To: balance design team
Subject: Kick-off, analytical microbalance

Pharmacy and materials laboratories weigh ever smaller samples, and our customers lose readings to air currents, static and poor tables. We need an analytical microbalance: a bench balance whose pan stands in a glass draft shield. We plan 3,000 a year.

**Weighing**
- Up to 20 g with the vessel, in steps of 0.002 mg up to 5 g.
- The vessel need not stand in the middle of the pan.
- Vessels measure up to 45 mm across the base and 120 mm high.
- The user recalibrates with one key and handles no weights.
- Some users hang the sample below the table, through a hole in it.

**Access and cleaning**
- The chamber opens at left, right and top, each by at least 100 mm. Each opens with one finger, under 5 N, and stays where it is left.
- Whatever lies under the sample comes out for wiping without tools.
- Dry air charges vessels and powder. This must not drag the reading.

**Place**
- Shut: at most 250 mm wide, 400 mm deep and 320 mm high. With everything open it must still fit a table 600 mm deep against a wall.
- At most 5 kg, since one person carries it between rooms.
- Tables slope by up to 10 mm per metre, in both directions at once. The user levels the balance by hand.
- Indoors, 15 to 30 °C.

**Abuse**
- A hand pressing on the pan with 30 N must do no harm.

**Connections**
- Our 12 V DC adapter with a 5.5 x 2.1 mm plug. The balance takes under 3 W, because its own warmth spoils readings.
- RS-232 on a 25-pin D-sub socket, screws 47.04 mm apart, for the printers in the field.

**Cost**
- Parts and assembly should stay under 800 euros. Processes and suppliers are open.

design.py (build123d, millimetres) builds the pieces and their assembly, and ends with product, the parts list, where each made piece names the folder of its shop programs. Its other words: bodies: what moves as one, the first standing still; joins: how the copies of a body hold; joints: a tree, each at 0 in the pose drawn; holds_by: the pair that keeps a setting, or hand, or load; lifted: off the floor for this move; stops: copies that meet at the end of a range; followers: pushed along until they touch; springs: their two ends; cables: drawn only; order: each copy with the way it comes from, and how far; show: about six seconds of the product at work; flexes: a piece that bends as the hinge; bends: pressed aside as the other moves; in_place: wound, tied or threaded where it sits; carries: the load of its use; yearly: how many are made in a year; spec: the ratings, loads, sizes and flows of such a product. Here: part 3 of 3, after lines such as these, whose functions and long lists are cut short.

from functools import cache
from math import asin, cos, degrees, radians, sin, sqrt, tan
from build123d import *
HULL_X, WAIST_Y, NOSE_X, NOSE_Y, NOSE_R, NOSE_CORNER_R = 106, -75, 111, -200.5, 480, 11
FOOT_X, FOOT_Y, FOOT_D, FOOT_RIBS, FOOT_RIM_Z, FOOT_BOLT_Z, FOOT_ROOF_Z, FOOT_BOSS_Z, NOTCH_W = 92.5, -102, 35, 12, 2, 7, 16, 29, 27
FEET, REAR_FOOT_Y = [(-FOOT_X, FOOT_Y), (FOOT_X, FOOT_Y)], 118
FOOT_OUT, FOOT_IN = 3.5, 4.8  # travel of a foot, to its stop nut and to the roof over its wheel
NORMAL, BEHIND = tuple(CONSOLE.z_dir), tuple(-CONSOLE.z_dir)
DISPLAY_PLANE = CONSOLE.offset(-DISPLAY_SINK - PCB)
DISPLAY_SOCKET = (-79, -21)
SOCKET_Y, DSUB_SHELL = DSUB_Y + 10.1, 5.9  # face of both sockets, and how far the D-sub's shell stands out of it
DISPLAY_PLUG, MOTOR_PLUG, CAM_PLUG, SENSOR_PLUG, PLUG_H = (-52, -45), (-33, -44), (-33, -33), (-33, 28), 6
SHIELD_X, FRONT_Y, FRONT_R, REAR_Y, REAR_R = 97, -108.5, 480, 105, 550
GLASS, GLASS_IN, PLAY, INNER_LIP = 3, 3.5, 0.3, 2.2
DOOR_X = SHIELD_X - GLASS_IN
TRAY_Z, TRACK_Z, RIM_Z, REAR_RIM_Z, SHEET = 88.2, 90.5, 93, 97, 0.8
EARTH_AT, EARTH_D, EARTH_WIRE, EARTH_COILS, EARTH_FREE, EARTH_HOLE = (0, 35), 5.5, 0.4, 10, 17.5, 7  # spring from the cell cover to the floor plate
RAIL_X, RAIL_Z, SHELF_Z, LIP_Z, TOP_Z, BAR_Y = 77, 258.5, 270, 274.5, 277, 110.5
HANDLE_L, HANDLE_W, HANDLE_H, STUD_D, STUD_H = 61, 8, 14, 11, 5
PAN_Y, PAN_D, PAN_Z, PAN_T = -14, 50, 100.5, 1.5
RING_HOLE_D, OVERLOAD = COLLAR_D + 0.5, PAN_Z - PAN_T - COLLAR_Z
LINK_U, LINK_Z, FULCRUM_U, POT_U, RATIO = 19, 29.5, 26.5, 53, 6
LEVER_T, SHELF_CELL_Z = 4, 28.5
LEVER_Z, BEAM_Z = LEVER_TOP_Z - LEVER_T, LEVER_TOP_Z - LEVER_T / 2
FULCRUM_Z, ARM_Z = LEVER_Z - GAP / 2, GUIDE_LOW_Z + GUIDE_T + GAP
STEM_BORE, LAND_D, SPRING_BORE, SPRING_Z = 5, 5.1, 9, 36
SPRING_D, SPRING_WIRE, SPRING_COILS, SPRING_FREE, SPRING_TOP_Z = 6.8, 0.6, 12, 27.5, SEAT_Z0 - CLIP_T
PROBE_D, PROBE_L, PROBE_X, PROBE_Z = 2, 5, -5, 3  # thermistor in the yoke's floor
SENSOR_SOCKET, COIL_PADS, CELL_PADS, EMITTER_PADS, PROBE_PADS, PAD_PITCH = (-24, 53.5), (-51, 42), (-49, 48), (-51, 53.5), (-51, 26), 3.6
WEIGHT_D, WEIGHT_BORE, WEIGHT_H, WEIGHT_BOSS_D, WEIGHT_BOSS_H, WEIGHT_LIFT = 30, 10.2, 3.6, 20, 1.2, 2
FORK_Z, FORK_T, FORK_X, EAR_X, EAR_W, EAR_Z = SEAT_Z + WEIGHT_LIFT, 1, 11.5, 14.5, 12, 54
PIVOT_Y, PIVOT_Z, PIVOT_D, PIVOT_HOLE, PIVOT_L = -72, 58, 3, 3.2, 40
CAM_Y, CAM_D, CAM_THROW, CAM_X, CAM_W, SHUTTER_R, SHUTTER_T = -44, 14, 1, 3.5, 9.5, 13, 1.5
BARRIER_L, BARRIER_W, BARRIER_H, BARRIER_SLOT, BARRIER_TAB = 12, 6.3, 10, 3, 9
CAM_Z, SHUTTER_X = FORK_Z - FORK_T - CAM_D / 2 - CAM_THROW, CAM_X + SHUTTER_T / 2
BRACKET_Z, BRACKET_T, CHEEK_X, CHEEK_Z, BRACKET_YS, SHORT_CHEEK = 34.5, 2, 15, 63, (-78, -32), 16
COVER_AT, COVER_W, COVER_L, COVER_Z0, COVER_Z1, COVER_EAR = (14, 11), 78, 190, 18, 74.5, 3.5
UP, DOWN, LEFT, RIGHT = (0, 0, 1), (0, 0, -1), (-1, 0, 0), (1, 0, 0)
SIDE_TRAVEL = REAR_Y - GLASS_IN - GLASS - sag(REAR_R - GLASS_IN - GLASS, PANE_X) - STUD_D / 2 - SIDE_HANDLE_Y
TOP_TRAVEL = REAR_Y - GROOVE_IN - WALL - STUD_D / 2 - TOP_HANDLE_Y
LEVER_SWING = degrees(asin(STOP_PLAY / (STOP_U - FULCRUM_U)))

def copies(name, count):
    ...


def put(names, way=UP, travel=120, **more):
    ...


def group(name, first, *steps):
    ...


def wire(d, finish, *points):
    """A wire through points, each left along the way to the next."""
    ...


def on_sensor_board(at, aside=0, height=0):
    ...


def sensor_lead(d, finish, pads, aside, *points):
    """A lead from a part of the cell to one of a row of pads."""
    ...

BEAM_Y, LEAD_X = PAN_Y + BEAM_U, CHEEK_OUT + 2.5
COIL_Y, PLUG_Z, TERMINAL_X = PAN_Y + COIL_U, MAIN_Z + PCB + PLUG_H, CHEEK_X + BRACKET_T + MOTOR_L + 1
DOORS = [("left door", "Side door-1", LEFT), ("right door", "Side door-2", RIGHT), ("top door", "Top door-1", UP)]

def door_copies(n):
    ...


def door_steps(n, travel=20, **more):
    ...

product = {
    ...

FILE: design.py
    "joints": [
        *[{"name": body, "type": "slide", "on": "frame", "moves": body, "at": (way[0] * (DOOR_X - GLASS / 2), 0, SHELF_Z if way == UP else TRACK_Z), "axis": (0, 1, 0), "range": [0, TOP_TRAVEL if way == UP else SIDE_TRAVEL]} for body, _, way in DOORS],
        *[{"name": body, "type": "screw", "on": "frame", "moves": body, "at": (*at, FOOT_ROOF_Z), "axis": UP, "pitch": 1, "range": [-360 * FOOT_OUT, 360 * FOOT_IN], "lifted": True} for body, at in zip(("left foot", "right foot"), FEET)],
        # the stem rides in the block's receiver, which sinks 0.04 on its guides, and it can also tip 2 degrees in its land
        {"name": "overload", "type": "slide", "on": "frame", "moves": "stem", "at": (0, PAN_Y, SPRING_Z), "axis": DOWN, "range": [0, OVERLOAD]},
        # the lever is part of the block: it bends at its fulcrum web, as far as its hole round the stop pin allows
        {"name": "lever", "type": "hinge", "on": "frame", "moves": "lever", "at": (0, PAN_Y + FULCRUM_U, FULCRUM_Z), "axis": RIGHT, "range": [-LEVER_SWING, LEVER_SWING], "flexes": "Cell block-1", "holds_by": "load"},
        {"name": "cam", "type": "hinge", "on": "frame", "moves": "cam", "at": (CHEEK_X, CAM_Y, CAM_Z), "axis": RIGHT},
        {"name": "fork", "type": "hinge", "on": "frame", "moves": "fork", "at": (0, PIVOT_Y, PIVOT_Z), "axis": RIGHT, "range": [-4.2, 0]},
        # the weight lies loose round the stem, on the fork or on its seat
        {"name": "weight", "type": "slide", "on": "frame", "moves": "weight", "at": (0, PAN_Y, FORK_Z), "axis": UP, "range": [-WEIGHT_LIFT, 0]},
    ],
    "stops": [
        *[{"joint": joint, "at": 360 * mm, "between": [f"{piece}-{n}", "Base-1"]} for n, joint in enumerate(("left foot", "right foot"), 1) for piece, mm in (("Foot nut", -FOOT_OUT), ("Foot wheel", FOOT_IN))],
        {"joint": "left door", "at": 0, "between": ["Side door-1", "Lower frame-1"]},
        {"joint": "right door", "at": 0, "between": ["Side door-2", "Lower frame-1"]},
        {"joint": "top door", "at": 0, "between": ["Top door-1", "Right rail cap-1"]},
        {"joint": "left door", "at": SIDE_TRAVEL, "between": ["Handle stud-1", "Rear pane-1"]},
        {"joint": "right door", "at": SIDE_TRAVEL, "between": ["Handle stud-2", "Rear pane-1"]},
        {"joint": "top door", "at": TOP_TRAVEL, "between": ["Handle stud-3", "Top frame-1"]},
        {"joint": "overload", "at": 0, "between": ["Stem collar-1", "Cell block-1"]},
        {"joint": "overload", "at": OVERLOAD, "between": ["Pan-1", "Lower frame-1"]},
        {"joint": "weight", "at": -WEIGHT_LIFT, "between": ["Calibration weight-1", "Weight seat-1"]},
    ],
    "followers": [
        {"joint": "fork", "between": ["Lifting fork-1", "Cam-1"], "toward": -1},
        {"joint": "weight", "between": ["Calibration weight-1", "Lifting fork-1"], "toward": -1},
    ],

    "bends": [["Weight retainer-1", "Calibration weight-1"]],
    "springs": [{"copy": "Overload spring-1", "from": ["frame", (0, PAN_Y, SPRING_Z)], "to": ["stem", (0, PAN_Y, SPRING_TOP_Z)]}, {"copy": "Earth spring-1", "from": ["frame", (*EARTH_AT, COVER_Z1)], "to": ["frame", (*EARTH_AT, TRAY_Z)]}],
    "cables": [
        *[wire(1, "grey plastic", (DISPLAY_PLUG[0] + x, DISPLAY_PLUG[1], PLUG_Z), (-52 + x, -52, 34), (-52 + x, -95, 32), *[tuple(DISPLAY_PLANE.from_local_coords((DISPLAY_SOCKET[0] + x, DISPLAY_SOCKET[1], -h))) for h in (14, PLUG_H)]) for x in range(-5, 6, 2)],
        wire(2.4, "grey plastic", (*SENSOR_PLUG, PLUG_Z), (-31, 29, 28), (-28, 31, 24), (-24, 32, 22), (-19, 29, 25), (-18.5, 24, 40), (-18.5, 20, 62), (-15, 12, 64), on_sensor_board((SENSOR_SOCKET[0], SENSOR_SOCKET[1] + 3), 0, 1.5)),
        wire(1.8, "grey plastic", (*CAM_PLUG, PLUG_Z), (-31, -36, 28), (-28, -40, 24), (-24, -41, 22), (-11, -31, 23), (SHUTTER_X, -28, 30), (SHUTTER_X, -31, 38), (SHUTTER_X, CAM_Y + BARRIER_W / 2, 38)),
        *[wire(1, colour, (MOTOR_PLUG[0], CAM_Y + s, PLUG_Z), (-31, CAM_Y + s, 28), (-28, CAM_Y + s, 24), (-24, CAM_Y + s, 22), (30, CAM_Y + s, 24), (TERMINAL_X, CAM_Y + 4 * s, 44), (TERMINAL_X, CAM_Y + 4 * s, CAM_Z)) for s, colour in ((-1, "red plastic"), (1, "black plastic"))],
        *[sensor_lead(0.06, "copper", COIL_PADS, s, (-13.4, COIL_Y - 3 * s, 43.1), (-16, COIL_Y - 4 - 3 * s, 45 + s)) for s in (-0.5, 0.5)],
        *[sensor_lead(0.5, "white plastic", CELL_PADS, s, (-LEAD_X, BEAM_Y, BEAM_Z + s), (-17, BEAM_Y - 5, BEAM_Z + s), (-17, 48, 49 + s)) for s in (-1, 0, 1)],
        *[sensor_lead(0.5, "red plastic", EMITTER_PADS, s, (LEAD_X, BEAM_Y - 2.5 * s, BEAM_Z), (18, 80, 54 + s), (15, 91, 56.5 + s), (-15, 91, 56.5 + s), (-18, 78, 56 + s), (-17, 48, 55 + s)) for s in (-0.5, 0.5)],
        *[sensor_lead(0.4, "black plastic", PROBE_PADS, s, (PROBE_X - PROBE_L, COIL_Y + s, SHELF_CELL_Z + PROBE_Z), (-18, COIL_Y + s, SHELF_CELL_Z + PROBE_Z), (-19, 48, 27 + s)) for s in (-0.5, 0.5)],
    ],
    "order": [
        {"put": ["Base-1"]},
        # foot wheels, knob and studs come from the mould with their bolts in them
        *[step for n in (1, 2) for step in (group(f"foot {n}", f"Foot bolt-{n}", put(f"Foot wheel-{n}", DOWN, 30)), put(f"@foot {n}", DOWN, 40))],
        put(copies("Foot nut", 2), UP, 20), put(["Rear foot-1", "Floor plug-1"], DOWN, 20),

        # the block stays on its jig plate, receiver and lever fixed, until the cheeks are set
        group(
            "cell", "Cell block-1", put(copies("Corner screw", 2)),
            group("pot", "Yoke-1", put("Thermistor-1", LEFT, 20), put("Magnet-1"), put("Pole piece-1"), group("coil", "Coil former-1", {"put": ["Coil winding-1"], "in_place": "wound"}), put("@coil")),
            put("@pot", RIGHT, 40), put("Yoke screw-1", DOWN, 30), put("Coil screw-1"),
            put("Overload spring-1"), group("stem", "Stem-1", put("Stem clip-2", LEFT, 20), put("Weight seat-1")), put("@stem"), put("Stem collar-1", DOWN, 20), put("Stem clip-1", LEFT, 20),
            group("emitter", "Sensor cheek-2", put(["Stop pin-1", "Emitter-1"], RIGHT, 20)), put("@emitter", RIGHT, 30), put(["Cheek screw-3", "Cheek screw-4"], RIGHT, 30),
            group("sensor", "Sensor cheek-1", put("Position sensor-1", LEFT, 20)), put("@sensor", LEFT, 30), put(["Cheek screw-1", "Cheek screw-2"], LEFT, 30),
            put(copies("Spacer", 2), LEFT, 30), put("Sensor board-1", LEFT, 30), put(copies("Sensor screw", 2), LEFT, 30),
        ),
        put(copies("Cell dowel", 2)), put("@cell"), put(copies("Cell bolt", 2), DOWN, 30),
        group(
            "drive", "Motor bracket-1", put(["Gear motor-1", "Motor shaft-1"], RIGHT, 40), put(copies("Motor screw", 2), LEFT, 40), put(copies("Motor capacitor", 2), UP, 20),
            put("Cam-1", LEFT, 40), put("Cam sensor-1", (0, 1, 0), 30), put("Cam sensor screw-1"), put("Cam sensor nut-1", DOWN, 20),
        ),
        put("@drive"), put(copies("Bracket screw", 2)), put("Lifting fork-1"), put("Pivot pin-1", LEFT, 45), put(copies("Pivot clip", 2), (0, -1, 0), 15),
        put("Calibration weight-1"),
        # the harnesses are plugged in before the cover and the housing go on
        group("main board", "Main board-1", put(["Data socket-1", "Power jack-1"], UP, 20)), put("@main board"), put(copies("Board screw", 4)),
        group("cover", "Cell cover-1", put("Weight retainer-1", DOWN), put(copies("Retainer screw", 2), DOWN)), put("@cover"), put(copies("Cover screw", 2)), put("Earth spring-1"),
        group(
            "housing", "Housing-1", put("Window-1", NORMAL, 20), put("Key overlay-1", NORMAL, 20), put("Upright-1"), put(copies("Upright screw", 3), DOWN),
            group("display", "Display board-1", put(copies("Display pad", 2), NORMAL, 20), put("Display-1", NORMAL, 20)), put("@display", BEHIND, 80), put(copies("Display screw", 6), BEHIND, 80),
        ),
        put("@housing"), put(copies("Housing screw", 4), DOWN),
        put("Lower frame-1"), put(copies("Frame screw", 4)), put("Bubble level-1"), put(copies("Side drag pad", 2), UP, 20),
        put("Floor plate-1"), put("Shield ring-1"), put("Pan-1"), put(["Front pane-1", "Rear pane-1"], UP, 200),
        put("Top frame-1"), group("knob", "Knob bolt-1", put("Knob-1")), put("@knob"),
        group("left rail", "Left rail cap-1", put("Top drag pad-1", DOWN, 20)), put("@left rail"),
        group("right rail", "Right rail cap-1", put("Top drag pad-2", DOWN, 20)), put("@right rail"),
        # each door slides in from the rear, and its stud is then screwed in from the chamber: the last one through the open left door
        *door_steps(3), *door_steps(1), *door_steps(2, travel=2 * SHIELD_X + 20, aside={name: (0, SIDE_TRAVEL - 5, 0) for name in door_copies(1)}),
    ],
    "show": [
        {"move": {"right door": 125, "top door": 120}, "seconds": 1.5},
        {"move": {"left door": 125, "right door": 0}, "seconds": 1.2},
        {"move": {"left door": 0, "top door": 0}, "seconds": 1.2},
        {"move": {"cam": 180, "lever": LEVER_SWING}, "seconds": 1},
        {"move": {"lever": 0}, "seconds": 0.4},
        {"move": {"cam": 360}, "seconds": 1},
    ],
    "carries": [{"on": ["Pan-1"], "newtons": 0.21}],
    "spec": {"size": [2 * NOSE_X, SOCKET_Y + DSUB_SHELL - NOSE_Y, SHELF_Z + GLASS + HANDLE_H], "grams": 4000, "volts": 12, "watts": 2, "work": [{"drive": "cam", "by": "motor", "out": "weight", "travel": 1.5, "newtons": 1.6, "rated": 200}]},
}
